Kick-off: carbide bicycle lamp

Riders in districts where batteries are dear and hard to find still buy calcium carbide by weight. Our dealers there want a head lamp that makes its own acetylene from carbide and water. Plan for 50,000 a year at a works cost of no more than 15 euros.

**Fitting.** The lamp goes on the bicycle's upright flat lamp iron, 20 x 3 to 20 x 4 mm, with its broad faces parallel to the wheel. It goes on and off by hand. Height is at most 180 mm. Length is at most 200 mm with the fixing at its longest reach. Dry mass is at most 550 g.

**Burning.** One charge gives at least 45 minutes at full flame. The lamp carries at least 90 mL of water, enough for two charges. The water control shuts off completely, sets a slow drip finely, and goes from shut to wide open within two turns. It must be safe to touch while riding with the lamp lit.

**Light.** A beam ahead, and a green light to each side. The beam's aim stays within 3 degrees from full to empty.

**Handling.** The front opens at least 90 degrees for lighting, with a pull under 15 N, and stays shut on the road. Spent lime must wash out easily.

**Road and safety.** Rain, mud and rough roads: design for jolts of 5 g with the lamp full. The gas side passes a leak test at 0.1 bar. No setting of the controls may trap gas.

**Means.** We are a general metalware works with presses, spinning and automatic lathes, die casting, wire forming, welding, soldering, plating and enamelling. Outside suppliers cover glass, ceramics, rubber, plastics, forgings, fasteners and standard burners.

The designer's answer:

**How much carbide, how much water**

I start from the flame. A standard 15 L/h burner suits a lamp this small. Carbide gives about 0.3 L of gas a gram, so full flame eats 50 g an hour. I settle on a 45 g charge: 45 x 0.3 / 15 = 0.9 h, or 54 minutes. Each gram of carbide takes 0.56 g of water, so the drip is 28 mL an hour, roughly ten drops a minute. That is a tiny flow, and the valve has to set it finely.

The water must fall into the carbide against the gas pressure, so the tank goes above the pot. An upright tank sitting straight on the pot's lid needs only 38 mm of height for 90 mL at the pot's diameter. But its floor would lie some 20 mm above the drip, and the water column would fall nearly three to one as it emptied. A tank over the head stays high, but 90 mL on the head's footprint needs 28 mm. That brings the stack to about 176 mm before any valve or filler, right in the fumes.

So I raise the tank on a neck and lay it level behind the head, as one 61 mm bullet. The column over the drip is then about 95 mm full and 53 mm empty, or 9 and 5 mbar. The half-ellipsoid tail holds 103 mL and the straight part 21 mL. Less the air above the filler and the fittings, that leaves about 105 mL.

Gas pressure pushes back on the water, so the drip regulates itself. Excess gas bubbles up through the open valve and out of the stopper's 1.5 mm vent. That is close behind the lit head, so whether the gas can catch fire there has to be tested. I fit no gas cock, so no setting closes the gas path.

**One tube for the pot**

The pot has to come off for washing and go back gas-tight. A large thread rolled in its thin rim would fill with lime. A stirrup with a screw below adds height and pieces. Instead a turned tube stands in the middle of the pot and screws on an M8 spigot under the tank. The same tube carries the water low into the charge through four cross-drilled holes and guides a sprung follower. One turned piece doing three jobs is a choice the 15 euros makes for me.

About five turns bring the rim 0.4 mm into a 2 mm rubber ring, a 20% squeeze. A plain pointed pilot enters the tube first and lines it up. At the leak test 0.1 bar on the 55 mm bore pushes with 0.01 x 2376 = 24 N, which is little for M8.

The pot holds about 113 mL and the charge fills some 40 mL. The follower keeps the lumps from bouncing and rises as the lime swells, up to 34 mm off the floor. Gas passes a perforated disc and a felt, then runs along a 6 x 1 mm pipe that falls 4 degrees to the burner post. Condensate collects there above a drain plug.

**The drip**

A long needle runs from a knob on top of the tank to a 1.5 mm seat inside the M8 spigot. With a 0.5 mm pitch and a 10 degree half-angle, one turn opens a gap of only 0.5 x tan 10 = 0.09 mm. A blunter cone would open wide sooner but make ten drops a minute hard to find. I keep the fine one and cut it off 0.5 mm below the seat, as a point 2 mm long would take four turns to clear the bore. One turn now clears it. After two, the ring left open round the point is 2.3 mm2, more than the bore's own 1.8. An 8 N spring under the knob takes up the thread's play and, with an O-ring, holds the setting.

**A lamp that gets lighter as it burns**

Full, the lamp weighs 465 + 105 + 45 = 615 g, and about 0.55 kg of that hangs on the bracket's links. At 5 g that is 27 N. A rigid bracket would pass every jolt to the soldered joints. A single sprung arm would tip the beam as the load changes. Two equal links, 39 mm between pins, make a parallelogram that lets the lamp sink without turning.

A torsion spring of 1.7 mm wire gives about 3.85 N mm a degree with 6 degrees of preload. The socket is set 3.5 degrees off the lamp's upright, so on an upright iron the beam dips that much toward the road, and the folded links stand 18.5 degrees off upright. Unfolded by 41 degrees, the spring gives 3.85 x 47 = 181 N mm and the weight 5.4 x 39 x sin 59.5 = 181 N mm, so the full lamp rests there. Dry, it rests near 17 degrees. At the far stop, 105 degrees, the spring holds 427 N mm, which the full lamp reaches at about 2.4 g. The wire then sees about 1040 MPa with the coil's curvature counted; its fatigue life has yet to be worked out.

The bracket is enamelled steel rather than brass, for strength and for cost. A pocket slides over the iron and a wing screw pinches it. At 500 N and a friction of 0.15 on two faces it holds 150 N, enough for the lamp's 27 N but not shown for the blow at the stop.

**Keeping the heat where it belongs**

The flame stands at the focus of a nickelled reflector. Air enters through 28 holes of 4 mm low in the barrel. Fumes leave by a flue under a hood that is open at the sides and closed behind, toward the knob. Four blind nuts hold the head 2 mm off the tank, so air separates them.

I expect the burner post to reach about 170 C at a standstill, too near soft solder's melting point, so the pipe is torch brazed at both ends. The green glass jewels sit in brazed bezels. The door hangs on a wire in the barrel's rolled bead, and a spring leaf hooks the door's own bead.

**Making and joining it**

Tank, cover, pot, barrel and door are deep drawn from 0.5 mm C272 brass. It solders well, resists water and lime, and stands the cover's five draws with anneals between. It has at most 65% copper, the usual limit with acetylene; C260 draws a little more easily but has 70%. At 50,000 a year the dies pay, where spinning would cost labour on every shell. Drawing wants even walls and generous corners. Side holes come after drawing, and beads and grooves are rolled last. Valve parts, the tank's bosses, post and centre tube are C360 on automatic lathes. The drain plug, pins and nuts are cold headed. Burner, glass, jewels, O-ring, washers, rubber grips, screws and rivets are bought; the pot's rubber ring is moulded to our own drawing.

Pipe and post are brazed to the cover first. The valve body goes in through the tank's open mouth, and its flange draws the tank's floor on to the cover, so the solder there only seals. Those joints use 240 C solder. The tank's wall closes the mouth last, at 183 C, so the earlier joints stay put. Then the head drops over the post and is screwed on through holes in the reflector. Burner, door, needle, filter and pot follow, and the bracket is pinned on at the end.

**Against the memo**

- Iron 20 x 3 to 20 x 4, by hand: met; the pocket is 20.6 x 4.6 mm inside.
- Height: met, 160 mm of 180. Length: met, 150 mm folded and about 182 mm on the iron with the links level, of 200.
- Dry mass: met, 465 g of 550.
- Burning time: 54 minutes by calculation, to be tested, as is the room for wet lime.
- Water: met, about 105 mL for the 90 asked.
- Valve: wide open at two turns, met. Whether the cone shuts off completely on its seat and sets the drip finely is to be tested.
- Touch: to be tested. I estimate 55 C at the knob when riding. On a dry lamp burning at a standstill bare brass will be too hot, so the knob and stopper wear 2 mm caps of EPDM rubber, stretched on and stuck with silicone, to be tried in that state.
- Beam and green side lights: brightness to be tested. Aim: met at rest. The lamp is nose-heavy, so the pins' play, 0.8 mm in all, always lies the same way. Over the 39 mm between the links when full and 27 mm when dry, it tilts the beam 1.2 and 1.7 degrees. From full to empty that is a change of 1.7 - 1.2 = 0.5, of the 3 allowed. On the road it is missed: a jolt can rattle the dry lamp through about 3.5 degrees for a moment, so the pins need a closer fit.
- Door: opening met, 160 degrees for the 90 asked. The pull, estimated at 8 N, and staying shut are to be tested.
- Washing out: met; the pot unscrews and the follower lifts out.
- Jolts of 5 g: missed. The bracket reaches its stop at a steady 2.4 g and, with no damper, sooner in a sudden jolt; the rebound strikes the folded stop, which needs the same care. It needs rubber buffers there, sized for the blow at 5 g, and broad faces on link and stops to take them: the link now lands on its 1 mm edges, which would cut rubber. The blow, the buffers and the faces have to be worked out, then tested.
- Rain and mud: to be tested with the lamp lit, as the hood's sides and the air holes are open.
- Leak test: to be tested.
- Trapped gas: met for every setting while the jet is clear, missed when it clogs: with the water shut there is then no way out. So the jet must be kept clear and the gas side needs a relief valve, shut at 0.1 bar and venting away from the flame. Its size and place have to be worked out.
- Cost: not costed; that must be done, against the 15 euros, before release. Drawn shells, the steel bracket, the three-job tube and the standard burner serve it.

One more weak spot: the flame sinks as the column falls from 9 to 5 mbar. Full flame on a low tank isn't shown: I must work out the burner's flow at 5 mbar, and change burner or column if it falls short.

Not yet in the model that follows:
- Relief valve, buffers and the broad faces for them: they hold up release, for safety. So does the pins' closer fit, for the aim.

design.py (build123d, millimetres) builds the pieces and their assembly, and ends with product, the parts list, where each made piece names the folder of its shop programs. Its other words: bodies: what moves as one, the first standing still; joins: how the copies of a body hold; joints: a tree, each at 0 in the pose drawn; holds_by: the pair that keeps a setting, or hand, or load; lifted: off the floor for this move; stops: copies that meet at the end of a range; loops: pins that close a linkage; springs: their two ends; order: each copy with the way it comes from, and how far; show: about six seconds of the product at work; comes_out: pulls right out; bends: pressed aside as the other moves; yearly: how many are made in a year; spec: the ratings, loads, sizes and flows of such a product. Part 1 of 2:

FILE: design.py
"""Carbide bicycle lamp: water tank over a carbide pot, lamp head in front, sprung bracket behind."""
from math import asin, atan2, cos, degrees, hypot, radians, sin, sqrt, tan

from build123d import *


# Shells. The pot stands on the z axis; tank, barrel and door lie level on the lamp's axis, along x.
T = 0.5  # brass sheet
GAP = 0.2  # on the diameter of a soldered seat
AXIS_Z, BODY_R = 117, 30.5
TAIL_X, TAIL_LENGTH, TANK_X = -40.5, 55, 22.5
TAIL_CENTRE = TAIL_X + TAIL_LENGTH
BARREL_X, DOOR_X, FRONT_X = 24.5, 62, 76.5
BEAD_R, BEAD_CURL = 1.3, 255
BEAD_AT, BEAD_X = BODY_R - T + BEAD_R, DOOR_X - BEAD_R
SHOULDER_Z, NECK_Z, SPIGOT_Z = 55, 86, 90
COLLAR_R, DOME_R, SPIGOT_R = 30, 25, 10.4
# Sections are (radius, place along the axis, corner radius), with the metal on their left.
COVER = [(COLLAR_R, 50), (COLLAR_R, SHOULDER_Z, 2), (DOME_R, SHOULDER_Z, 0.8), (DOME_R, 66.5, 13), (13.5, 73.5, 7),
         (12.8, NECK_Z, 1.3), (SPIGOT_R, NECK_Z, 0.8), (SPIGOT_R, SPIGOT_Z, 1.5), (0, SPIGOT_Z)]
TANK_WALL = [(BODY_R - T - GAP / 2, TANK_X - 4), (BODY_R - T - GAP / 2, TANK_X, 1.5), (0, TANK_X)]
BARREL = [(0, BARREL_X), (BODY_R, BARREL_X, 2), (BODY_R, BEAD_X)]
WINDOW_D = 49
DOOR = [(BODY_R, DOOR_X + BEAD_R), (BODY_R, FRONT_X, 3), (0, FRONT_X)]

# Pot. Its centre tube screws on the valve body. Each has a flange behind the sheet that it pulls on, so the solder only seals.
POT_R, BAND_R, BAND_Z, RIM_Z, FLOOR_Z = 28, 28.8, 45, 52.9, 6
GROOVES_Z, GROOVE_WIDTH, GROOVE_DEPTH = (22, 30.5), 3, 1.1
KNURL_Z, KNURL_WIDTH, KNURL_TEETH = 17, 3, 150  # straight teeth
POT_FOOT = [(0, FLOOR_Z), (9.8, FLOOR_Z, 2), (21.5, 0, 5), (POT_R, 0, 5)]  # a conical floor carries the pull
POT_BAND = [(POT_R, BAND_Z - 0.6, 0.6), (BAND_R, BAND_Z + 0.4, 1.1)]
GASKET_T, GASKET_D, GASKET_BORE, GASKET_EDGE = 2, 59.8, 50, 1.7  # 50 Shore A; oversize, and rounded to the collar's corner
POT_THREAD, POT_PITCH, FLANGE_D, FLANGE_T = 8, 1.25, 18, 1.5
DIST_D, DIST_TOP, DIST_MOUTH, DIST_FLOOR = 11, 51.5, 9.6, 7.5  # distributor
DIST_BORE, DIST_THREAD, DRIP_D, DRIPS_Z = 6.8, 9, 2, (9, 15, 21, 27)
FOLLOWER_D, FOLLOWER_RIM, FOLLOWER_COLLAR = 52, 4, 2.5
HUB_D, HUB_WALL, HUB_LENGTH = 13, 0.8, 14  # a long hub keeps the follower from cocking
FOLLOWER = [(FOLLOWER_D / 2, T - FOLLOWER_RIM), (FOLLOWER_D / 2, T, 2), ((HUB_D + GAP) / 2 + T, T, 0.6), ((HUB_D + GAP) / 2 + T, FOLLOWER_COLLAR)]
FOLLOWER_Z = FLOOR_Z + T
COIL_D, COIL_WIRE, COIL_TURNS, COIL_FREE = 20, 1.2, 6, 53

# The valve body's flange draws the tank's floor down on the cover's top. Its pointed pilot leads the pot on to the thread
VALVE_Z, PILOT_D, PILOT_TIP_D, PILOT_POINT, POT_THREAD_Z, POT_THREAD_TOP = 39, 6.4, 3, 2, 45, 52.5
STEM_D, VALVE_TOP = 10, SPIGOT_Z + T + FLANGE_T
# Water runs down the valve body round the needle; about a sixth of a turn gives 10 drops a minute
SEAT_D, SEAT_Z, VALVE_THREAD_Z, VALVE_BORE, VALVE_BORE_Z = 1.5, 52, 55.5, 5, 63
NEEDLE_D, NEEDLE_PITCH, NEEDLE_THREAD_Z, NEEDLE_TOP, TAPER = 4, 0.5, 56.5, 153, tan(radians(10))
WAY_TOP, WAY_DEPTH = 65.5, 1
NEEDLE = [*[(SEAT_D / 2 + TAPER * up, SEAT_Z + up) for up in (-0.5, 4)], (NEEDLE_D / 2, NEEDLE_THREAD_Z), (NEEDLE_D / 2, NEEDLE_TOP)]

# A felt, tight on the valve body and in the dome, filters the gas; the spring and a clip hold the disc under it
FELT_Z, FELT_T, FELT_D, FELT_BORE, DISC_D, DISC_BORE = 56, 4, 49.4, 9.6, 48, 8.3
DISC_HOLE_D, DISC_HOLES = 3, ((14, 12), (19.5, 18))  # (radius, count)
CLIP_GROOVE_D, CLIP_GROOVE_W, CLIP_D, CLIP_T = 7, 0.95, 14, 0.9  # DIN 6799
CLIP_Z, CLIP_GROOVE_Z = FELT_Z - T - CLIP_T, FELT_Z - T - CLIP_GROOVE_W
COIL_LENGTH, FOLLOWER_LIFT = FELT_Z - T - FOLLOWER_Z - T, CLIP_Z - FOLLOWER_Z - HUB_LENGTH

# The knob is pressed on the needle's knurl. A spring under it takes up the thread's play and, with the O-ring, keeps the setting.
BOSS_D, BOSS_TOP, KNOB_TOP, WAIST_D = 10.5, 149.5, 155, 9.8
BOSS_Z, BOSS_SEAT_Z, BOSS_SPIGOT_D, BOSS_BORE, WELL_D, WELL_Z = 135, 145.3, 8.2, 4.2, 6.5, 140.5
BOSS = [(BOSS_SPIGOT_D / 2, BOSS_Z), (BOSS_SPIGOT_D / 2, BOSS_SEAT_Z), (BOSS_D / 2 - 0.3, BOSS_SEAT_Z), (BOSS_D / 2, BOSS_SEAT_Z + 0.3),
        (BOSS_D / 2, BOSS_TOP - 1.2), (5.7, BOSS_TOP - 0.8), (5.7, BOSS_TOP)]
KNOB_Z, KNOB_SHANK_D, KNOB_HOLE, KNOB_GAP = 148.5, 6.2, 3.9, 0.4
DOT_D, DOT_X, DOT_DEPTH = 1.5, 3.8, 0.8  # a dot on the grip's top shows the setting
KNOB = [(KNOB_SHANK_D / 2, KNOB_Z), (KNOB_SHANK_D / 2, BOSS_TOP + KNOB_GAP), (WAIST_D / 2, BOSS_TOP + KNOB_GAP), (WAIST_D / 2, KNOB_TOP)]
KNOB_HEAD = KNOB_TOP - BOSS_TOP - KNOB_GAP
ORING_BORE, ORING_CORD, ORING_Z, ORING_SEAT_D, ORING_SEAT_W = 2.5, 1, 137.5, 2.55, 1.3
VALVE_COIL_D, VALVE_COIL_WIRE, VALVE_COIL_TURNS, VALVE_COIL_FREE = 6, 0.6, 6, 15  # 8 N

# The filler lies on the tank's far shoulder, and its screwed stopper is vented
FILLER_ANGLE, FILLER_D, FILLER_TOP, FILLER_SPIGOT_D, FILLER_SPIGOT, FILLER_THREAD, FILLER_PITCH = 50, 14, 2.5, 12, 3, 10, 1
FILLER = [(FILLER_SPIGOT_D / 2, -FILLER_SPIGOT), (FILLER_SPIGOT_D / 2, -0.2), (FILLER_D / 2, -0.2), (FILLER_D / 2, FILLER_TOP)]
STOPPER_SHANK, STOPPER_HEAD, RELIEF_D, RELIEF_W, VENT_D = 6.5, 3.5, 8.6, 2, 1.5
STOPPER = [(FILLER_THREAD / 2 - 0.7, -STOPPER_SHANK), (FILLER_THREAD / 2, 0.7 - STOPPER_SHANK), (FILLER_THREAD / 2, 0),
           (FILLER_D / 2, 0), (FILLER_D / 2, STOPPER_HEAD - 0.5), (FILLER_D / 2 - 0.5, STOPPER_HEAD)]
GRIP_T, GRIP_STRETCH, GRIP_LIFT = 2, 0.1, 0.3  # rubber caps keep the fingers off the knob's and stopper's hot brass

# Gas path. The pipe goes right through the post's wall; a close slot in the barrel backs the post against a spanner.
PIPE_D, PIPE_Z, PIPE_SLOPE = 6, 70, 4
PIPE_WALL, PIPE_LENGTH, PIPE_SEAT = 1, 31, 2.2
POST_X, POST_D, POST_Z, POST_TOP = 43.5, 9.5, 63.5, 99
POST_HOLE, POST_SLOT, SUMP_Z = POST_D + 0.2, 1, 67.4
BURNER_D, DRAIN_D, GAS_PITCH, BURNER_THREAD = 5, 4, 0.5, 6
WASHER_D, WASHER_T = 8, 1
DRAIN_AF, DRAIN_HEAD, DRAIN_CHAMFER, DRAIN_NECK_D, DRAIN_NECK, DRAIN_SHANK = 7, 4, 0.6, 6.5, 1.5, 4.6
SQUEEZED = 0.85  # of the washer's thickness
DRAIN_ROOT = (DRAIN_D - 0.65 * GAS_PITCH) / 2  # the shank that the thread is rolled on

# Head. Four screws, reached through the reflector, hold it on blind nuts that space it from the tank.
HEAD_SCREW, HEAD_PITCH, HEAD_LENGTH, HEAD_CIRCLE, SCREW_HOLE, DRIVER_HOLE, LOCK_T = 3, 0.5, 6, 18, 3.6, 7, 1
HEAD_POSTS = [(HEAD_CIRCLE * sin(radians(a)), HEAD_CIRCLE * cos(radians(a))) for a in range(45, 360, 90)]  # (y, z)
NUT_FLANGE_D, NUT_D, NUT_LENGTH, NUT_DRILL, NUT_THREAD = 9, 6, 9.5, 7, 5.5
AIR_D, AIR_X, AIR_PITCH, AIR_ROWS = 4, 42, 6, ((39, 5), (50, 4), (61, 5))  # (degrees below the axis, count)
AIR_HOLES = [(AIR_X + AIR_PITCH * (k - (n - 1) / 2), side * (90 + below))
             for side in (1, -1) for below, n in AIR_ROWS for k in range(n)]  # (x, degrees from the top)
FLUE_X, FLUE_LENGTH, FLUE_Z, FLUE_R = 44, 18, 24.5, 2  # notched across the barrel's top
MIRROR_R, MIRROR_FLAT, MIRROR_X = 27, 6, BARREL_X + T
JEWEL_X, BEZEL_D, BEZEL_EYE, BEZEL_Y, BEZEL_T = 45, 20, 15, 27.5, 0.4
BEZEL = [(BEZEL_D / 2, 4, 1.1), (8.4, 4, 0.4), (8.4, 5.2, 0.7), (0, 5.2)]
GIRDLE_D, GIRDLE_T = 19, 3.2
RIVET_D, RIVET_HOLE = 2, 2.1
HOOD_ROWS = [(29.7, 15, 43.6), (35, 17, 43.2), (40, 18.8, 41), (45, 19.4, 37.5), (50, 19.4, 34.8), (55, 19, 32.8)]  # (x, half width, top)
HOOD_BASE, HOOD_X, HOOD_END, HOOD_WIDTH, HOOD_RIB_X = 22, 27, 60, 41, 57.3  # its end tucks under the bead
HOOD_ARCH = [(34.5, 15), (34.5, 31.5, 2), (41, 31.5, 8), (49, 27.5, 10), (54, 26, 0.8), (54, 15)]  # the fumes leave sideways, clear of the knob
HOOD_RIVET_X, HOOD_RIVET_ANGLE = 31, 35

# Door. Wide open, its bead dips over a lip behind the hinge and its wall lands on the jewel, far enough out to spare the hinge.
HINGE_WIRE, HINGE_KINK, HINGE_KINK_R, HINGE_TAIL = 1.4, 12.5, 3, 25  # straight in the knuckle, its tails in the bead
LEAF_T, LEAF_WIDTH, KNUCKLE_R, LEAF_CURL, DOOR_SWING = 0.6, 13, 1.35, 270, 160.5
HINGE_X, HINGE_Y = DOOR_X - KNUCKLE_R, -(BEAD_AT - HINGE_KINK_R) * cos(radians(HINGE_KINK)) - HINGE_KINK_R
HINGE_STRAIGHT = 2 * (BEAD_AT - HINGE_KINK_R) * sin(radians(HINGE_KINK))
NOTCH_X, NOTCH_WIDTH, LIP_X = 58.6, LEAF_WIDTH + 0.4, 55.6
LIP = [(BODY_R, LIP_X - 1), (BODY_R, 56.1, 1), (28.7, 57.9)]
DOOR_RIVET_X, LEAF_RIVET_ANGLE = 68, 8
GLASS_D, GLASS_T, RING_WIRE, RING_BEND, RING_GAP = 56, 2, 1.2, 6, 6
GLASS_X = FRONT_X - T - 0.05 - GLASS_T  # its edge seats in the door's corner
RING_X = GLASS_X - RING_WIRE
LEAF = [(BODY_R - T, DOOR_X, LEAF_T), (BODY_R - T, RING_X - 2, 2), (BODY_R - T - 3.2, RING_X + 6)]  # trimmed at the ring
LEAF_PLAN = [(DOOR_X - 2, LEAF_WIDTH / 2), (DOOR_X + 0.7, LEAF_WIDTH / 2, 1), (DOOR_X + 3, 10, 2), (RING_X, 10)]  # (x, z)
TAB_X, TAB_WIDTH, TAB_ANGLES = RING_X - 4.5, 5, (30, 150)  # lanced in the far side, and bent to touch the ring
TAB = [(BODY_R, TAB_X - 1), (BODY_R, TAB_X + 0.5, 2), (BODY_R - 1, RING_X - 0.05)]
# The catch is a long leaf on the barrel's far side, between jewel and air holes; its nose hooks the door's bead
CATCH_T, CATCH_WIDTH, CATCH_BEND, CATCH_TIP_R, CATCH_PRELOAD = 0.5, 8, 2, 2, 2  # preload in degrees
CATCH_ANGLE, CATCH_RIVETS_X, CATCH_R = 117, (29.5, 34.5), 33.4
HOOK_X, HOOK_LENGTH, HOOK_ANGLE = 63.6, 5, 60
NOSE_X, NOSE_R = HOOK_X + HOOK_LENGTH * cos(radians(HOOK_ANGLE)), CATCH_R - HOOK_LENGTH * sin(radians(HOOK_ANGLE))
CATCH = [(26.5, BODY_R), (38, BODY_R, CATCH_BEND + CATCH_T), (40.9, CATCH_R, CATCH_BEND), (HOOK_X, CATCH_R, CATCH_BEND),
         (NOSE_X, NOSE_R, CATCH_BEND + CATCH_T), (NOSE_X + 5, NOSE_R + 5)]


def on_tank(x, angle):
    """A place on the tank's tail whose z is square to the skin and points outward, at an angle from the top."""
    r = BODY_R * sqrt(1 - ((x - TAIL_CENTRE) / TAIL_LENGTH) ** 2)
    return Rot(-angle, 0, 0) * Pos(x, 0, r) * Rot(0, degrees(atan2((x - TAIL_CENTRE) * BODY_R ** 2, r * TAIL_LENGTH ** 2)), 0)


# Bracket
S, BEND_R = 1, 0.8  # strip and its inside bend radius
PIN_D, EYE_D, PIN_HEAD_D, PIN_HEAD, PIN_EDGE = 3, 3.2, 5.5, 1.2, 0.9
LUG_WIDTH, LUG_CURL, CURL_R = 29, 270, EYE_D / 2 + S
# The upper lug's tongue lies all over on a flat that is pressed into the tank, with a rivet near each end
FLAT_X, FLAT_DEPTH, LUG_REACH, LUG_DROP, TONGUE_LENGTH, TONGUE_WIDTH, TONGUE_RIVETS = -29, 1.2, 6, 4.5, 16, 14, (5, 11.5)
LUG_FLAT = on_tank(FLAT_X, 180) * Rot(180, 0, 0) * Pos(0, 0, FLAT_DEPTH)
UPPER_LUG_AT = Pos(0, 0, AXIS_Z) * LUG_FLAT * Pos(-LUG_REACH, 0, -LUG_DROP)
# The lower lug lies on the cover's shoulder; two flaps turn up from it and are riveted to the dome
FLAP_ANGLE, FLAP_WIDTH, FLAP_TOP, FLAP_R, FLAP_RIVET_Z, LUG_GRIP = 18, 7, 62.3, 2.5, 58.8, 1.55
TANK_PIN = UPPER_LUG_AT.position
COVER_PIN = Vector(-33, 0, SHOULDER_Z - EYE_D / 2)
LINK_LENGTH, LINK_ANGLE, LINK_R, LINK_WEB, LINK_WIDTH = 39, 15, 3.2, (6, 23.5), LUG_WIDTH + 0.6 + 2 * S
LINK_BACK = LINK_R + BEND_R + S
TOP_PIN, FOOT_PIN = (p + Vector(0, 0, -LINK_LENGTH).rotate(Axis.Y, LINK_ANGLE) for p in (TANK_PIN, COVER_PIN))
SPAN, LEAN = (TANK_PIN - COVER_PIN).length, degrees(atan2(COVER_PIN.X - TANK_PIN.X, TANK_PIN.Z - COVER_PIN.Z))
FOLD = LINK_ANGLE + LEAN
BRACKET_SWING = 105
# The socket is drawn about its upper pin. Folded, the lower link's web meets the frame's web.
WEB_X = (LINK_LENGTH - LINK_WEB[1]) * sin(radians(FOLD)) - LINK_BACK * cos(radians(FOLD))
WEB_TOP, WEB_END, CHEEK_X = -14.5, 8 - SPAN, WEB_X - BEND_R - S
# Unfolded, the upper link lands on a stop bent out of each ear, before it reaches the tank
STOP_LEVER, STOP_WIDTH, STOP_Y = 7, 3.2, LINK_WIDTH / 2 + 0.8
STOP = Vector(LINK_R, 0, STOP_LEVER).rotate(Axis.Y, FOLD + BRACKET_SWING)
EAR_X = STOP.X - BEND_R - S
UPPER_EAR = [(CHEEK_X, WEB_TOP), (CHEEK_X, WEB_TOP + 1.5, 1), (EAR_X, WEB_TOP + 3.5, 1), (EAR_X, STOP.Z + S), (LINK_R, -2, 3),
             (LINK_R, LINK_R, 3), (-LINK_R, LINK_R, 3)]
LOWER_EAR = [(-6.5, -33, 2), (-LINK_R, -SPAN - LINK_R, 3), (LINK_R, -SPAN - LINK_R, 3), (LINK_R, 2 - SPAN, 3),
             (CHEEK_X, WEB_END)]  # a plain taper, wide at the root
NEAR_CHEEK = [*UPPER_EAR, (-5, -6.5, 2), (-28.5, -6.5, 1), (-28.5, -31, 2), *LOWER_EAR]
FAR_CHEEK = [*UPPER_EAR, (-8, -10.5, 2), (-17.5, -10.5, 2), (-17.5, -5.5, 1.5), (-28, -5.5, 8.5), (-28, -31, 2), *LOWER_EAR]
IRON_WIDTH, IRON_T, IRON_PLAY = 20, 4, 0.6  # the bicycle's flat lamp iron, 20 x 3 to 20 x 4
POCKET_T, POCKET_X, POCKET_Z = 1.5, -15.2, -18  # thick enough for the wing screw's 500 N
POCKET_HALF, POCKET_FACE = (IRON_WIDTH + IRON_PLAY) / 2 + POCKET_T, IRON_T + IRON_PLAY + POCKET_T
POCKET_RIB = [(POCKET_HALF, -S), (POCKET_HALF, POCKET_FACE + 1.5, 2.7), (7.8, POCKET_FACE + 1.5, 3), (5.2, POCKET_FACE, 1.5)]
POCKET = POCKET_RIB + [(-x, *rest) for x, *rest in reversed(POCKET_RIB)]
POCKET_TOP, POCKET_END, TENON_LENGTH, MORTISE_W = 13, -17, 12, POCKET_T + 0.3
CLAMP_D, CLAMP_PITCH, CLAMP_LENGTH, CLAMP_BOSS_D, CLAMP_BOSS, CLAMP_PILOT_D = 4, 0.7, 10, 8, 3.5, 6.5
# The spring, 3.8 N mm a degree, gains faster than the lamp's weight does: the lamp has one rest, between the stops
SPRING_WIRE, SPRING_R, SPRING_TURNS, SPRING_PITCH, SPRING_LEGS, SPRING_PRELOAD = 1.7, 4.2, 13, 1.8, (16.5, 19), 6
SLEEVE_D, SLEEVE_LENGTH = 6, 25  # fills the coil
SPRING_FOOT, SPRING_HEAD = (degrees(atan2(off, along) + asin((SPRING_R + SPRING_WIRE / 2) / hypot(off, along)))
                            for off, along in ((WEB_X, -WEB_TOP), (S - LINK_BACK, LINK_LENGTH - LINK_WEB[1])))  # each leg bears on a web's edge

ALONG_X = Plane(origin=(0, 0, 0), x_dir=(0, 1, 0), z_dir=(0, 0, -1))  # radius across, x upward
UP = (Align.CENTER, Align.CENTER, Align.MIN)
AHEAD = (Align.MIN, Align.CENTER, Align.CENTER)
POINT = tan(radians(31))  # depth of a drill's point, per radius


def line(corners, close=False):
    """Straights through (x, y), rounded where a corner has a radius."""
    radii = [c[2] if len(c) > 2 else 0 for c in corners]
    with BuildLine() as path:
        FilletPolyline([c[:2] for c in corners], radius=radii if close else radii[1:-1], close=close)
    return path.wire()


def plate(corners):
    return Face(line(corners, close=True))


def band(corners, t):
    """The section of sheet, t thick, that lies left of a line."""
    path = line(corners)
    face = Face(path.offset_2d(t, side=Side.LEFT))
    return face if face.normal_at().Z > 0 else -face


def curl(centre, radius, t, start, angle):
    """The section of a curled edge, counter-clockwise from start."""
    with BuildSketch() as section:
        with BuildLine():
            outer, inner = (CenterArc(centre, r, start, angle) for r in (radius, radius - t))
            Line(outer @ 0, inner @ 0)
            Line(outer @ 1, inner @ 1)
        make_face()
    return section.sketch


def spun(*faces, plane=Plane.XZ):
    """A section turned about the upright of its plane."""
    with BuildPart() as body:
        with BuildSketch(plane):
            add(faces)
        revolve(axis=Axis(plane.origin, plane.y_dir))
    return body.part


def turned(contour):
    return spun(plate([(0, contour[0][1]), *contour, (0, contour[-1][1])]))


def radial(x, angle, r=BODY_R):
    """A place round the lamp's axis whose z points outward, at an angle from the top."""
    return Rot(-angle, 0, 0) * Pos(x, 0, r)


def pierce(places, d):
    """Round holes through a wall, each along the z of its place."""
    with BuildPart() as punches:
        with Locations(*places):
            Cylinder(d / 2, 2 + d / 2)
    return punches.part


def lance(shell, window, section):
    """A tab of the head's wall, cut loose inside a window and bent to a section."""
    with BuildPart() as lanced:
        add(shell)
        add(window, mode=Mode.SUBTRACT)
        add(spun(band(section, T), plane=ALONG_X) & window)
    return lanced.part


def tank_section(grow=0):
    """The room inside the bullet's skin, grown by so much: a quarter ellipse, then straight."""
    r, tip = BODY_R + grow, TAIL_X - grow
    with BuildSketch() as section:
        with BuildLine():
            Bezier((0, tip), (r, tip), (r, TAIL_CENTRE), weights=[1, sqrt(0.5), 1])
            Polyline((r, TAIL_CENTRE), (r, TANK_X), (0, TANK_X), (0, tip))
        make_face()
    return section.sketch

def tank_dents(grow=0):
    """Three flat seats, for the cover, the valve boss and the upper lug. They run out toward the tail, so that the die lets go."""
    dents = [LUG_FLAT * Pos(0, 0, grow - 5) * Box(30, 30, 5, align=UP)]
    for place, d, corner in ((radial(0, 180, AXIS_Z - SPIGOT_Z), 2 * SPIGOT_R, 1.2), (radial(0, 0, BOSS_SEAT_Z - AXIS_Z), BOSS_D, 0.5)):
        with BuildPart() as dent:
            with BuildSketch(Plane.XY.offset(-grow)):
                SlotCenterPoint((-4, 0), (0, 0), d + GAP + 2 * grow)
            extrude(amount=8)
            fillet(dent.faces().sort_by(Axis.Z)[0].edges(), corner + grow)
        dents.append(place * dent.part)
    return dents


FILLER_AT = on_tank(0, FILLER_ANGLE)

TANK_RIVETS = [LUG_FLAT * Pos(x - LUG_REACH, 0, 0) * Rot(180, 0, 0) for x in TONGUE_RIVETS]
TANK_HOLES = [(radial(0, 0, BOSS_SEAT_Z - AXIS_Z), BOSS_SPIGOT_D + GAP), (radial(0, 180, AXIS_Z - SPIGOT_Z), STEM_D + GAP),
              (FILLER_AT, FILLER_SPIGOT_D + GAP), *((place, RIVET_HOLE) for place in TANK_RIVETS)]


def make_tank():
    with BuildPart() as tank:
        add(spun(tank_section(), plane=ALONG_X) - tank_dents())
        add(spun(tank_section(-T), plane=ALONG_X) - tank_dents(T), mode=Mode.SUBTRACT)
        for place, d in TANK_HOLES:
            add(pierce([place], d), mode=Mode.SUBTRACT)
    return tank.part


def make_tank_wall():
    with BuildPart() as wall:
        add(spun(band(TANK_WALL, T), plane=ALONG_X))
        with Locations(Plane.YZ), Locations(*HEAD_POSTS):
            Hole((NUT_D + GAP) / 2)
    return wall.part


SPACER = BARREL_X - TANK_X
HEAD_NUT = [(NUT_D / 2, -NUT_LENGTH), (NUT_D / 2, -SPACER), (NUT_FLANGE_D / 2, -SPACER), (NUT_FLANGE_D / 2, 0)]


def make_head_nut():
    with BuildPart() as nut:
        add(turned(HEAD_NUT))
        Hole(HEAD_SCREW / 2, NUT_THREAD)
        Hole((HEAD_SCREW - HEAD_PITCH) / 2, NUT_DRILL)
    return nut.part


def make_filler_boss():
    with BuildPart() as boss:
        add(turned(FILLER))
        Hole(FILLER_THREAD / 2)
    return boss.part


def make_filler_washer():
    return ring(FILLER_D, FILLER_THREAD, WASHER_T)


def make_stopper():
    with BuildPart() as stopper:
        add(turned(STOPPER))
        with Locations((0, 0, -RELIEF_W)):
            add(ring(FILLER_D, RELIEF_D, RELIEF_W), mode=Mode.SUBTRACT)
        Hole(VENT_D / 2)
    return stopper.part


def make_valve_boss():
    with BuildPart() as boss:
        add(turned(BOSS))
        with Locations((0, 0, BOSS_TOP)):
            CounterBoreHole(BOSS_BORE / 2, WELL_D / 2, BOSS_TOP - WELL_Z)
        with Locations((0, 0, WELL_Z)):  # leads the O-ring in
            Cone(BOSS_BORE / 2, BOSS_BORE / 2 + 0.3, 0.3 * sqrt(3), align=(Align.CENTER, Align.CENTER, Align.MAX), mode=Mode.SUBTRACT)
    return boss.part


def make_valve_knob():
    with BuildPart() as knob:
        add(turned(KNOB))
        add(turned([(KNOB_HOLE / 2, KNOB_Z), (KNOB_HOLE / 2, NEEDLE_TOP)]), mode=Mode.SUBTRACT)
    return knob.part


def rubber_cap(d, head, eye=0):
    """A cap that is stretched over a round head; an eye leaves its middle open."""
    inner, outer, top = d / 2 - GRIP_STRETCH, d / 2 + GRIP_T, head + GRIP_T
    return spun(plate([(inner, 0), (outer, 0), (outer, top, 1), (eye / 2, top), (eye / 2, head), (inner, head)]))


def make_knob_grip():
    with BuildPart() as cap:
        add(rubber_cap(WAIST_D, KNOB_HEAD))
        with Locations((DOT_X, 0, KNOB_HEAD + GRIP_T)):
            Hole(DOT_D / 2, DOT_DEPTH)
    return cap.part


def make_stopper_grip():
    return rubber_cap(FILLER_D, STOPPER_HEAD - GRIP_LIFT, 2 * VENT_D)  # the vent stays open


def make_valve_spring():
    return ring(VALVE_COIL_D, VALVE_COIL_D - 2 * VALVE_COIL_WIRE, KNOB_Z - WELL_Z)


def make_needle():
    with BuildPart() as needle:
        add(turned(NEEDLE))
        with Locations((0, 0, ORING_Z - ORING_SEAT_W / 2)):
            add(ring(2 * NEEDLE_D, ORING_SEAT_D, ORING_SEAT_W), mode=Mode.SUBTRACT)
        with Locations((0, NEEDLE_D - WAY_DEPTH, SEAT_Z)):  # the water's way past the thread
            Box(2 * NEEDLE_D, NEEDLE_D, WAY_TOP - SEAT_Z, align=UP, mode=Mode.SUBTRACT)
    return needle.part


VALVE_BODY = [(PILOT_TIP_D / 2, VALVE_Z), (PILOT_D / 2, VALVE_Z + PILOT_POINT), (PILOT_D / 2, POT_THREAD_Z - 0.8), (POT_THREAD / 2, POT_THREAD_Z),
              (POT_THREAD / 2, FELT_Z), (STEM_D / 2, FELT_Z), (STEM_D / 2, SPIGOT_Z + T), (FLANGE_D / 2, SPIGOT_Z + T), (FLANGE_D / 2, VALVE_TOP)]
NEEDLE_CORE = NEEDLE_D - NEEDLE_PITCH
CORE_Z, VALVE_THREAD_TOP = SEAT_Z + POINT * (NEEDLE_CORE - SEAT_D) / 2, VALVE_BORE_Z - POINT * (VALVE_BORE - NEEDLE_D) / 2


def make_valve_body():
    with BuildPart() as body:
        add(turned(VALVE_BODY))
        with Locations((0, 0, CLIP_GROOVE_Z)):
            add(ring(STEM_D, CLIP_GROOVE_D, CLIP_GROOVE_W), mode=Mode.SUBTRACT)
        add(turned([(SEAT_D / 2, VALVE_Z), (SEAT_D / 2, SEAT_Z), (NEEDLE_CORE / 2, CORE_Z), (NEEDLE_CORE / 2, VALVE_THREAD_Z),
                    (NEEDLE_D / 2, VALVE_THREAD_Z), (NEEDLE_D / 2, VALVE_THREAD_TOP), (VALVE_BORE / 2, VALVE_BORE_Z),
                    (VALVE_BORE / 2, VALVE_TOP)]), mode=Mode.SUBTRACT)
    return body.part


PIPE_AT = Pos(POST_X, 0, PIPE_Z) * Rot(0, PIPE_SLOPE - 90, 0) * Pos(0, 0, PIPE_SEAT)  # z runs back to the cover
COVER_RIVETS = [Rot(0, 0, side * FLAP_ANGLE) * Pos(-DOME_R, 0, FLAP_RIVET_Z) * Rot(0, -90, 0) for side in (1, -1)]


def make_cover():
    with BuildPart() as cover:
        add(spun(band(COVER, T)))
        Hole((STEM_D + GAP) / 2)
        with Locations(PIPE_AT):
            Hole((PIPE_D + GAP) / 2, PIPE_LENGTH + 3)
        add(pierce(COVER_RIVETS, RIVET_HOLE), mode=Mode.SUBTRACT)
    return cover.part


def make_pot():
    grooves = [corner for z in GROOVES_Z for corner in (
        (POT_R, z - GROOVE_WIDTH / 2, 1), (POT_R - GROOVE_DEPTH, z, 1), (POT_R, z + GROOVE_WIDTH / 2, 1))]
    with BuildPart() as pot:
        add(spun(band([*POT_FOOT, *grooves, *POT_BAND, (BAND_R, RIM_Z, 1.2), (26.3, RIM_Z)], T)))  # rim rolled in
        Hole((DIST_D + GAP) / 2)
        with BuildSketch(Plane.XY.offset(KNURL_Z)):
            Polygon(*[Vector(POT_R + (0.25 if k % 2 else -0.05), 0).rotate(Axis.Z, 180 * k / KNURL_TEETH) for k in range(2 * KNURL_TEETH)], align=None)
            Circle(POT_R - T / 2, mode=Mode.SUBTRACT)
        extrude(amount=KNURL_WIDTH)
    return pot.part


DISTRIBUTOR = [(FLANGE_D / 2, FLOOR_Z - FLANGE_T), (FLANGE_D / 2, FLOOR_Z), (DIST_D / 2, FLOOR_Z),
               (DIST_D / 2, DIST_TOP - 0.3), (DIST_D / 2 - 0.3, DIST_TOP)]


def make_distributor():
    with BuildPart() as tube:
        add(turned(DISTRIBUTOR))
        with Locations((0, 0, DIST_TOP)):
            CounterSinkHole(DIST_BORE / 2, DIST_MOUTH / 2, DIST_TOP - DIST_FLOOR, counter_sink_angle=90)
            Hole(POT_THREAD / 2, DIST_THREAD)
        with Locations(*[Pos(0, 0, z) * Rot(0, 0, 90 * k) * Rot(0, 90, 0) for k, z in enumerate(DRIPS_Z)]):
            Hole(DRIP_D / 2)
    return tube.part


def make_follower():
    return spun(band(FOLLOWER, T))


def ring(d, bore, t):
    with BuildPart() as flat:
        with BuildSketch():
            Circle(d / 2)
            Circle(bore / 2, mode=Mode.SUBTRACT)
        extrude(amount=t)
    return flat.part


def make_follower_hub():
    return ring(HUB_D, HUB_D - 2 * HUB_WALL, HUB_LENGTH)


def make_follower_spring():
    return ring(COIL_D, COIL_D - 2 * COIL_WIRE, COIL_LENGTH)


def make_pot_gasket():
    return spun(plate([(GASKET_BORE / 2, 0), (GASKET_D / 2, 0), (GASKET_D / 2, GASKET_T, GASKET_EDGE), (GASKET_BORE / 2, GASKET_T)]))


def make_felt():
    return ring(FELT_D, FELT_BORE, FELT_T)


def make_filter_disc():
    with BuildPart() as disc:
        add(ring(DISC_D, DISC_BORE, T))
        for radius, count in DISC_HOLES:
            with PolarLocations(radius, count):
                Hole(DISC_HOLE_D / 2)
    return disc.part


def make_gas_pipe():
    return ring(PIPE_D, PIPE_D - 2 * PIPE_WALL, PIPE_LENGTH)


POST = [(POST_D / 2 - 0.4, POST_Z), (POST_D / 2, POST_Z + 0.4), (POST_D / 2, POST_TOP - 0.4), (POST_D / 2 - 0.4, POST_TOP)]
PIPE_SOCKET = Pos(-POST_X, 0, 0) * PIPE_AT
POST_BORE = BURNER_D - GAS_PITCH
DRAIN_THREAD_TOP = SUMP_Z - POINT * (POST_BORE - DRAIN_D) / 2


def make_burner_post():
    with BuildPart() as post:
        add(turned(POST))
        add(turned([(DRAIN_D / 2, POST_Z), (DRAIN_D / 2, DRAIN_THREAD_TOP), (POST_BORE / 2, SUMP_Z), (POST_BORE / 2, POST_TOP)]), mode=Mode.SUBTRACT)
        with Locations((0, 0, POST_TOP)):
            Hole(BURNER_D / 2, BURNER_THREAD)
        with Locations(PIPE_SOCKET):  # the drill's point opens the port
            add(turned([(0.1, -POINT * (PIPE_D + GAP - 0.2) / 2), ((PIPE_D + GAP) / 2, 0), ((PIPE_D + GAP) / 2, POST_D)]), mode=Mode.SUBTRACT)
    return post.part


def make_drain_washer():
    return ring(WASHER_D, DRAIN_D + 0.2, WASHER_T)


DRAIN_FOOT, DRAIN_CORNER = -DRAIN_NECK - DRAIN_HEAD, DRAIN_AF / sqrt(3) + 0.05
DRAIN_BLANK = [(DRAIN_NECK_D / 2, DRAIN_FOOT), (DRAIN_CORNER, DRAIN_FOOT + DRAIN_CHAMFER), (DRAIN_CORNER, -DRAIN_NECK - DRAIN_CHAMFER),
               (DRAIN_NECK_D / 2, -DRAIN_NECK), (DRAIN_NECK_D / 2, 0), (DRAIN_ROOT, 0)]


def make_drain_plug():
    with BuildPart() as plug:
        add(turned([*DRAIN_BLANK, (DRAIN_D / 2, GAS_PITCH), (DRAIN_D / 2, DRAIN_SHANK)]))
        with BuildSketch():
            RegularPolygon(DRAIN_AF / 2, 6, major_radius=False)
        extrude(amount=-DRAIN_FOOT, both=True, mode=Mode.INTERSECT)
    return plug.part


def make_burner():
    # Bought: brass holder, steatite tip and jet
    with BuildPart() as burner:
        add(turned([(BURNER_D / 2, -5), (BURNER_D / 2, 0), (3, 0), (3, 7), (2.5, 7), (2.5, 9), (1.5, 10)]))
        with BuildSketch():
            RegularPolygon(4, 6, major_radius=False)
        extrude(amount=3)
        Hole(1.25, 8.5)
        Hole(0.25)  # jet
    return burner.part


CATCH_RIVETS = [radial(x, CATCH_ANGLE) for x in CATCH_RIVETS_X]
HOOD_RIVETS = [radial(HOOD_RIVET_X, side * HOOD_RIVET_ANGLE) for side in (1, -1)]
BARREL_HOLES = [([radial(JEWEL_X, side * 90) for side in (1, -1)], BEZEL_D + GAP), ([radial(x, angle) for x, angle in AIR_HOLES], AIR_D),
                (HOOD_RIVETS + CATCH_RIVETS, RIVET_HOLE)]


def barrel_cup(cup):
    """A drawn cup with the barrel's holes in it."""
    with BuildPart() as barrel:
        add(cup)
        with Locations(Plane.YZ):
            Hole(RIVET_HOLE / 2)
            with Locations(*HEAD_POSTS):
                Hole(SCREW_HOLE / 2)
        for places, d in BARREL_HOLES:
            add(pierce(places, d), mode=Mode.SUBTRACT)
        with BuildSketch(Plane.XZ):
            with Locations((FLUE_X, FLUE_Z)):
                RectangleRounded(FLUE_LENGTH, 10, FLUE_R, align=(Align.CENTER, Align.MIN))
        extrude(amount=BODY_R, both=True, mode=Mode.SUBTRACT)
        with BuildSketch():
            with Locations((POST_X, 0)):
                SlotCenterToCenter(POST_SLOT, POST_HOLE)
        extrude(amount=-BEAD_AT, mode=Mode.SUBTRACT)
    return barrel.part


def make_barrel():
    cup = barrel_cup(spun(band(BARREL, T), curl((BEAD_AT, BEAD_X), BEAD_R, T, 180 - BEAD_CURL, BEAD_CURL), plane=ALONG_X))
    return lance(cup, radial(LIP_X, -90) * Box(10, NOTCH_WIDTH, 8, align=AHEAD), LIP)


def mirror_section(rim=MIRROR_R):
    """A paraboloid whose focus is the flame, with a flat for its rivet."""
    focus = POST_X - MIRROR_X
    depth, knee = (rim ** 2 - MIRROR_FLAT ** 2) / (4 * focus), (rim - MIRROR_FLAT) * MIRROR_FLAT / (4 * focus)
    with BuildSketch() as section:
        with BuildLine():
            faces = []
            for x, lift in ((MIRROR_X, 0), (MIRROR_X + T, T * (hypot(1, rim / (2 * focus)) - 1))):
                Line((0, x), (MIRROR_FLAT, x))
                faces.append(Bezier((MIRROR_FLAT, x), ((MIRROR_FLAT + rim) / 2, x + knee), (rim, x + depth + lift)))
            Line(faces[0] @ 1, faces[1] @ 1)
            Line((0, MIRROR_X), (0, MIRROR_X + T))
        make_face()
    return section.sketch


def make_reflector():
    with BuildPart() as reflector:
        add(spun(mirror_section(), plane=ALONG_X))
        with Locations(Plane.YZ):
            Hole(RIVET_HOLE / 2)
            with Locations(*HEAD_POSTS):
                Hole(DRIVER_HOLE / 2)
    return reflector.part


def hood_form(grow):
    """What lies under the hood's top face, grown by so much: the cowl, on a saddle that fits the barrel."""
    with BuildPart() as cowl:
        for k, (x, half, top) in enumerate(HOOD_ROWS):
            with BuildSketch(Plane.YZ.offset(x - grow * (k == 0) + grow * (k == len(HOOD_ROWS) - 1))):
                with Locations((0, HOOD_BASE)):
                    Ellipse(half + grow, top - HOOD_BASE + 1.1 * grow)
        loft()
        fillet(cowl.faces().sort_by(Axis.X)[0].edges(), 4.5 + grow)
        fillet(cowl.faces().sort_by(Axis.X)[-1].edges(), 1.2 + grow)
    r = BODY_R + T + grow
    with BuildPart() as form:
        add(spun(plate([(0, HOOD_X - 5), (r, HOOD_X - 5), (r, HOOD_RIB_X - 1.2), (r + 0.8, HOOD_RIB_X, 1 + grow), (r, HOOD_RIB_X + 1.2),
                        (r, HOOD_END + 5), (0, HOOD_END + 5)]), plane=ALONG_X.rotated((180, 0, 0))))
        add(cowl.part)
    return form.part


def make_hood():
    with BuildPart() as hood:
        add(hood_form(0))
        add(hood_form(-T), mode=Mode.SUBTRACT)
        with BuildSketch():
            with Locations(((HOOD_X + HOOD_END) / 2, 0)):
                RectangleRounded(HOOD_END - HOOD_X, HOOD_WIDTH, 2.5)
        extrude(amount=2 * BODY_R, mode=Mode.INTERSECT)
        with BuildSketch(Plane.XZ):
            add(plate(HOOD_ARCH))
        extrude(amount=BODY_R, both=True, mode=Mode.SUBTRACT)
        add(pierce(HOOD_RIVETS, RIVET_HOLE), mode=Mode.SUBTRACT)
    return hood.part


def make_bezel():
    with BuildPart() as bezel:
        add(spun(band([(8.5, 0), (BEZEL_D / 2, 0, 0.8), *BEZEL], BEZEL_T)))  # skirt closed behind the jewel
        Hole(BEZEL_EYE / 2)
    return bezel.part

def make_jewel():
    with BuildPart() as crown:
        Cylinder(BEZEL_EYE / 2 - 0.2, 7.5, align=UP)
        for slope, radius, z, turn in ((50, 7.3, 4.8, 0), (36, 5.5, 6.2, 22.5), (18, 3, 7.2, 0)):
            for k in range(8):
                split(bisect_by=Plane(Rot(0, 0, 45 * k + turn) * Pos(radius, 0, z) * Rot(0, slope, 0)), keep=Keep.BOTTOM)
    with BuildPart() as jewel:
        Cylinder(GIRDLE_D / 2, GIRDLE_T, align=UP)
        chamfer(jewel.edges().filter_by(GeomType.CIRCLE), 0.4)
        add(crown.part)
    return jewel.part


LEAF_RIVETS = [radial(DOOR_RIVET_X, -90 + side * LEAF_RIVET_ANGLE) for side in (1, -1)]


def door_cup(cup):
    """A drawn cup with the door's holes in it."""
    with BuildPart() as door:
        add(cup)
        with Locations(Plane.YZ):
            Hole(WINDOW_D / 2)
        add(pierce(LEAF_RIVETS, RIVET_HOLE), mode=Mode.SUBTRACT)
    return door.part

def make_door():
    door = door_cup(spun(band(DOOR, T), curl((BEAD_AT, DOOR_X + BEAD_R), BEAD_R, T, 180, BEAD_CURL), plane=ALONG_X))
    for angle in TAB_ANGLES:
        door = lance(door, radial(TAB_X, angle) * Box(RING_X - TAB_X, TAB_WIDTH, 5, align=AHEAD), TAB)
    return door


def leaf_angle(reach):
    """An angle that is curved to lie in the door's mouth; its flange reaches out to y = -reach."""
    with BuildPart() as angle:
        add(spun(band([(reach + 2, DOOR_X), *LEAF], LEAF_T), plane=ALONG_X))
        with BuildSketch(Plane.XZ):
            add(plate(LEAF_PLAN + [(x, -z, *rest) for x, z, *rest in reversed(LEAF_PLAN)]))
        extrude(amount=reach, dir=(0, -1, 0), mode=Mode.INTERSECT)
        add(pierce(LEAF_RIVETS, RIVET_HOLE), mode=Mode.SUBTRACT)
    return angle.part


def make_hinge_leaf():
    with BuildPart() as leaf:
        add(leaf_angle(-HINGE_Y))
        with BuildSketch():
            add(curl((HINGE_X, HINGE_Y), KNUCKLE_R, LEAF_T, 360 - LEAF_CURL, LEAF_CURL))
        extrude(amount=LEAF_WIDTH / 2, both=True)
    return leaf.part


def wire(path, d):
    with BuildPart() as rod:
        with BuildSketch(Plane(path @ 0, z_dir=path % 0)):
            Circle(d / 2)
        sweep(path=path, is_frenet=True)
    return rod.part


def hinge_path():
    with BuildLine(Plane.YZ.offset(HINGE_X)) as path:
        straight = Line((HINGE_Y, -HINGE_STRAIGHT / 2), (HINGE_Y, HINGE_STRAIGHT / 2))
        for end, way in ((straight @ 1, 1), (straight @ 0, -1)):
            kink = JernArc(end, (0, 0, way), HINGE_KINK_R, -way * HINGE_KINK)
            JernArc(kink @ 1, kink % 1, BEAD_AT, -way * HINGE_TAIL)
    return path.wire()


def make_hinge_wire():
    return wire(hinge_path(), HINGE_WIRE)


def make_catch():
    with BuildPart() as catch:
        with BuildSketch():
            add(band(CATCH, CATCH_T))
        extrude(amount=CATCH_WIDTH / 2, both=True)
        fillet(catch.faces().sort_by(Axis.X)[-1].edges().sort_by(SortBy.LENGTH)[:2], CATCH_TIP_R)
        add(pierce([radial(x, 90) for x in CATCH_RIVETS_X], RIVET_HOLE), mode=Mode.SUBTRACT)
    return catch.part


def make_glass():
    with BuildPart() as glass:
        Cylinder(GLASS_D / 2, GLASS_T, align=UP)
    return glass.part


# A sprung wire hexagon holds the glass; its corners snap in ahead of the hinge leaf's end and the door's tabs
RING_SIDE = BODY_R - T - RING_WIRE / 2 - RING_BEND  # the straight between two bends of the hexagon


def ring_path():
    corner = RING_SIDE + RING_BEND / cos(radians(30))
    flat = corner * cos(radians(30))
    corners = [(corner * cos(radians(a)), corner * sin(radians(a)), RING_BEND) for a in range(30, 360, 60)]
    return line([(flat, RING_GAP / 2), *corners, (flat, -RING_GAP / 2)])


def make_glass_ring():
    return wire(ring_path(), RING_WIRE)


KNEE = BEND_R + S  # outside radius of a bend
TONGUE_SIDE = [(KNEE - CURL_R, -LUG_WIDTH / 2), (2, -LUG_WIDTH / 2, 1.5), (4, -TONGUE_WIDTH / 2, 2), (TONGUE_LENGTH, -TONGUE_WIDTH / 2, 6)]
TONGUE = TONGUE_SIDE + [(x, -y, *rest) for x, y, *rest in reversed(TONGUE_SIDE)]
FLAPS = [Pos(-COVER_PIN.X, 0) * Rot(0, 0, side * FLAP_ANGLE) * Pos(-DOME_R - KNEE, 0) for side in (1, -1)]  # where their bends begin
HOLLOW_X = -COVER_PIN.X - (DOME_R + KNEE) / cos(radians(FLAP_ANGLE))
HORN_X = HOLLOW_X + LUG_WIDTH / 2 * tan(radians(FLAP_ANGLE))
LOWER_LUG = [(0, -LUG_WIDTH / 2), (HORN_X, -LUG_WIDTH / 2, 1.5), (HOLLOW_X, 0, 8), (HORN_X, LUG_WIDTH / 2, 1.5), (0, LUG_WIDTH / 2)]


def eye():
    """The section of a strip curled round its pin; it runs on along x from the top."""
    with BuildSketch() as section:
        add(curl((0, 0), CURL_R, S, 90, LUG_CURL))
        with Locations((EYE_D / 2, 0)):
            Rectangle(S, 1.1 * S, align=Align.MIN)
    return section.sketch


def make_upper_lug():
    with BuildPart() as lug:
        with BuildSketch(Plane.XZ):
            add(eye(), rotation=90)
            add(band([(0, LUG_DROP), (-CURL_R, LUG_DROP, KNEE), (-CURL_R, 0)], S))
        extrude(amount=LUG_WIDTH / 2, both=True)
        with BuildSketch(Plane.XY.offset(LUG_DROP)):
            add(plate(TONGUE))
            with Locations(*[(x, 0) for x in TONGUE_RIVETS]):
                Circle(RIVET_HOLE / 2, mode=Mode.SUBTRACT)
        extrude(amount=-S)
    return lug.part


def make_lower_lug():
    with BuildPart() as flap:
        with BuildSketch(Plane.XZ):
            add(band([(-0.5, EYE_D / 2), (KNEE, EYE_D / 2, KNEE), (KNEE, FLAP_TOP - COVER_PIN.Z)], S))
        extrude(amount=FLAP_WIDTH / 2, both=True)
        fillet(flap.faces().sort_by(Axis.Z)[-1].edges().filter_by(Axis.X), FLAP_R)
    with BuildPart() as lug:
        with BuildSketch(Plane.XZ):
            add(eye())
        extrude(amount=LUG_WIDTH / 2, both=True)
        with BuildSketch(Plane.XY.offset(EYE_D / 2)):
            add(plate(LOWER_LUG))
        extrude(amount=S)
        with Locations(*FLAPS):
            add(flap.part)
        add(pierce([Pos(-COVER_PIN) * place for place in COVER_RIVETS], RIVET_HOLE), mode=Mode.SUBTRACT)
    return lug.part


def channel(back, edge, width):
    """A U section whose web's outer face is at x = back and whose sides end at x = edge."""
    half = width / 2 if edge < back else -width / 2
    reach = edge + (0.5 if edge > back else -0.5)  # runs a little into the sides
    return band([(reach, -half), (back, -half, BEND_R + S), (back, half, BEND_R + S), (reach, half)], S)


def make_link():
    with BuildPart() as link:
        with BuildSketch(Plane.XY.offset(-LINK_WEB[1])):
            add(channel(-LINK_BACK, -LINK_R, LINK_WIDTH))
        extrude(amount=LINK_WEB[1] - LINK_WEB[0])
        with BuildSketch(Plane.XZ.offset(LINK_WIDTH / 2 - S), Plane.XZ.offset(-LINK_WIDTH / 2)):
            with Locations((0, -LINK_LENGTH / 2)):
                SlotCenterToCenter(LINK_LENGTH, 2 * LINK_R, rotation=90)
            with Locations((0, 0), (0, -LINK_LENGTH)):
                Circle(EYE_D / 2, mode=Mode.SUBTRACT)
        extrude(amount=S)
    return link.part


MORTISES_X = [POCKET_X + side * (POCKET_HALF - POCKET_T / 2) for side in (1, -1)]  # for the pocket's tenons


def make_socket_frame():
    with BuildPart() as frame:
        with BuildSketch(Plane.XY.offset(WEB_END)):
            add(channel(WEB_X, CHEEK_X, LUG_WIDTH))
        extrude(amount=WEB_TOP - WEB_END)
        for cheek, y in ((NEAR_CHEEK, LUG_WIDTH / 2 - S), (FAR_CHEEK, -LUG_WIDTH / 2)):
            with BuildSketch(Plane.XZ.offset(y)):
                add(plate(cheek))
                with Locations((0, 0), (0, -SPAN)):
                    Circle(EYE_D / 2, mode=Mode.SUBTRACT)
                if cheek is NEAR_CHEEK:
                    with Locations(*[(x, POCKET_Z) for x in MORTISES_X]):
                        SlotCenterToCenter(TENON_LENGTH, MORTISE_W, rotation=90, mode=Mode.SUBTRACT)
            extrude(amount=S)
        with BuildSketch(Plane.XY.offset(STOP.Z)):
            add(band([(EAR_X - 0.5, LUG_WIDTH / 2 - S), (STOP.X, LUG_WIDTH / 2 - S, BEND_R + S), (STOP.X, STOP_Y)], S))
            mirror(about=Plane.XZ)
        extrude(amount=-STOP_WIDTH)
    return frame.part


def make_pocket():
    """Lies on z = 0, with the lamp iron's way along y."""
    edge = POCKET_HALF + 0.1
    lobe = [(edge, POCKET_TOP), (edge, POCKET_END, 3.5), (5, POCKET_END, 3), (2.5, POCKET_END + 4, 2)]
    with BuildPart() as pocket:
        with BuildSketch(Plane.XZ):
            add(band(POCKET, POCKET_T))
        extrude(amount=-POCKET_END, both=True)
        with BuildSketch():
            add(plate(lobe + [(-x, *rest) for x, *rest in reversed(lobe)]))
            Circle((CLAMP_PILOT_D + GAP) / 2, mode=Mode.SUBTRACT)
        extrude(amount=10, both=True, mode=Mode.INTERSECT)
        with Locations(*[(0, side * (TENON_LENGTH / 2 + 10), -S) for side in (1, -1)]):  # leaves a tenon on each wall
            Box(3 * POCKET_HALF, 20, S, align=UP, mode=Mode.SUBTRACT)
    return pocket.part


CLAMP_BOSS_SHAPE = [(CLAMP_PILOT_D / 2, -POCKET_T), (CLAMP_PILOT_D / 2, 0), (CLAMP_BOSS_D / 2, 0), (CLAMP_BOSS_D / 2, CLAMP_BOSS - 0.5), (CLAMP_BOSS_D / 2 - 0.5, CLAMP_BOSS)]


def make_clamp_boss():
    with BuildPart() as boss:
        add(turned(CLAMP_BOSS_SHAPE))
        Hole(CLAMP_D / 2)
    return boss.part


def make_wing_screw():
    wing = [(2.5, 1), (8, 3, 3), (11, 8, 2.5), (6.5, 11.5, 2.5), (2.5, 4.6)]
    with BuildPart() as screw:
        add(turned([(CLAMP_D / 2, -CLAMP_LENGTH), (CLAMP_D / 2, 0), (4, 0), (3, 4.6)]))
        with BuildSketch(Plane.XZ):
            add(plate(wing))
            mirror(about=Plane.YZ)
        extrude(amount=0.95, both=True)
    return screw.part


PIN_GRIP = LINK_WIDTH + 0.2
PIN_HEAD_SHAPE = [(PIN_D / 2, 0), (PIN_HEAD_D / 2, 0), (PIN_HEAD_D / 2, PIN_HEAD, PIN_EDGE)]
PEEN_D, PEEN = 4.5, 1


def make_pin():
    with BuildPart() as pin:
        add(turned([(PEEN_D / 2, -PIN_GRIP - PEEN, 0.7), (PEEN_D / 2, -PIN_GRIP), (PIN_D / 2, -PIN_GRIP), *PIN_HEAD_SHAPE]))
    return pin.part


SPRING_ANGLE = 360 * SPRING_TURNS + SPRING_FOOT + FOLD + SPRING_HEAD
SPRING_LENGTH = SPRING_PITCH * SPRING_ANGLE / 360


def spring_path():
    """From the leg on the frame's web, round the pin, to the leg in the upper link."""
    with BuildLine() as path:
        coil = Helix(SPRING_PITCH, SPRING_LENGTH, SPRING_R)
        first, last = Vector(0, 1), Vector(0, 1).rotate(Axis.Z, SPRING_ANGLE)
        Bezier(coil @ 0 - first * SPRING_LEGS[0], coil @ 0 - first * 4, coil @ 0 - (coil % 0) * 2, coil @ 0)
        Bezier(coil @ 1, coil @ 1 + (coil % 1) * 2, coil @ 1 + last * 4, coil @ 1 + last * SPRING_LEGS[1])
    return path.wire()


def make_bracket_spring():
    return wire(spring_path(), SPRING_WIRE)


def make_spring_sleeve():
    return ring(SLEEVE_D, EYE_D, SLEEVE_LENGTH)


def make_rivet(grip):
    with BuildPart() as rivet:
        head = [(RIVET_D / 2, 0), (1.75, 0), (1.4, 1.2, 1)]
        add(turned([(r, -grip - z, *rest) for r, z, *rest in reversed(head)] + head))
    return rivet.part


def make_head_screw():
    with BuildPart() as screw:
        add(turned([(HEAD_SCREW / 2, -HEAD_LENGTH), (HEAD_SCREW / 2, 0), (2.8, 0), (2.8, 2.4, 1.2)]))
        with Locations(Pos(0, 0, 2.4), Pos(0, 0, 2.4) * Rot(0, 0, 90)):
            Box(3, 0.7, 3, mode=Mode.SUBTRACT)
    return screw.part


def make_spring_washer():
    return ring(5.6, 3.1, LOCK_T)


def make_felt_clip():
    with BuildPart() as clip:
        add(ring(CLIP_D, CLIP_GROOVE_D, CLIP_T))
        Box(CLIP_D, 5.8, 3 * CLIP_T, align=AHEAD, mode=Mode.SUBTRACT)
    return clip.part


def make_o_ring():
    with BuildPart() as o_ring:
        Torus((ORING_BORE + ORING_CORD) / 2, ORING_CORD / 2)
    return o_ring.part


HEAD = Pos(0, 0, AXIS_Z)
FORWARD, NEAR = Rot(0, 90, 0), Rot(90, 0, 0)  # z along the beam; z toward the hinge's side
SOCKET = Pos(TOP_PIN) * Rot(0, -LEAN, 0)
POCKET_AT = SOCKET * Pos(POCKET_X, -LUG_WIDTH / 2, POCKET_Z) * NEAR
SPRING_AT = SOCKET * Rot(-90, 0, 0) * Rot(0, 0, 180 - SPRING_FOOT) * Pos(0, 0, -SPRING_LENGTH / 2)
BEZELS = [HEAD * radial(JEWEL_X, side * 90, BEZEL_Y) for side in (-1, 1)]
POSTS = [HEAD * Pos(BARREL_X, y, z) * FORWARD for y, z in HEAD_POSTS]
STOPPER_AT = HEAD * FILLER_AT * Pos(0, 0, FILLER_TOP + SQUEEZED * WASHER_T)
LUG_RIVETS = [HEAD * place for place in TANK_RIVETS] + COVER_RIVETS
PINS = [TANK_PIN, COVER_PIN, TOP_PIN, FOOT_PIN]

if __name__ == "__main__":
    link, pin, bezel, jewel = make_link(), make_pin(), make_bezel(), make_jewel()
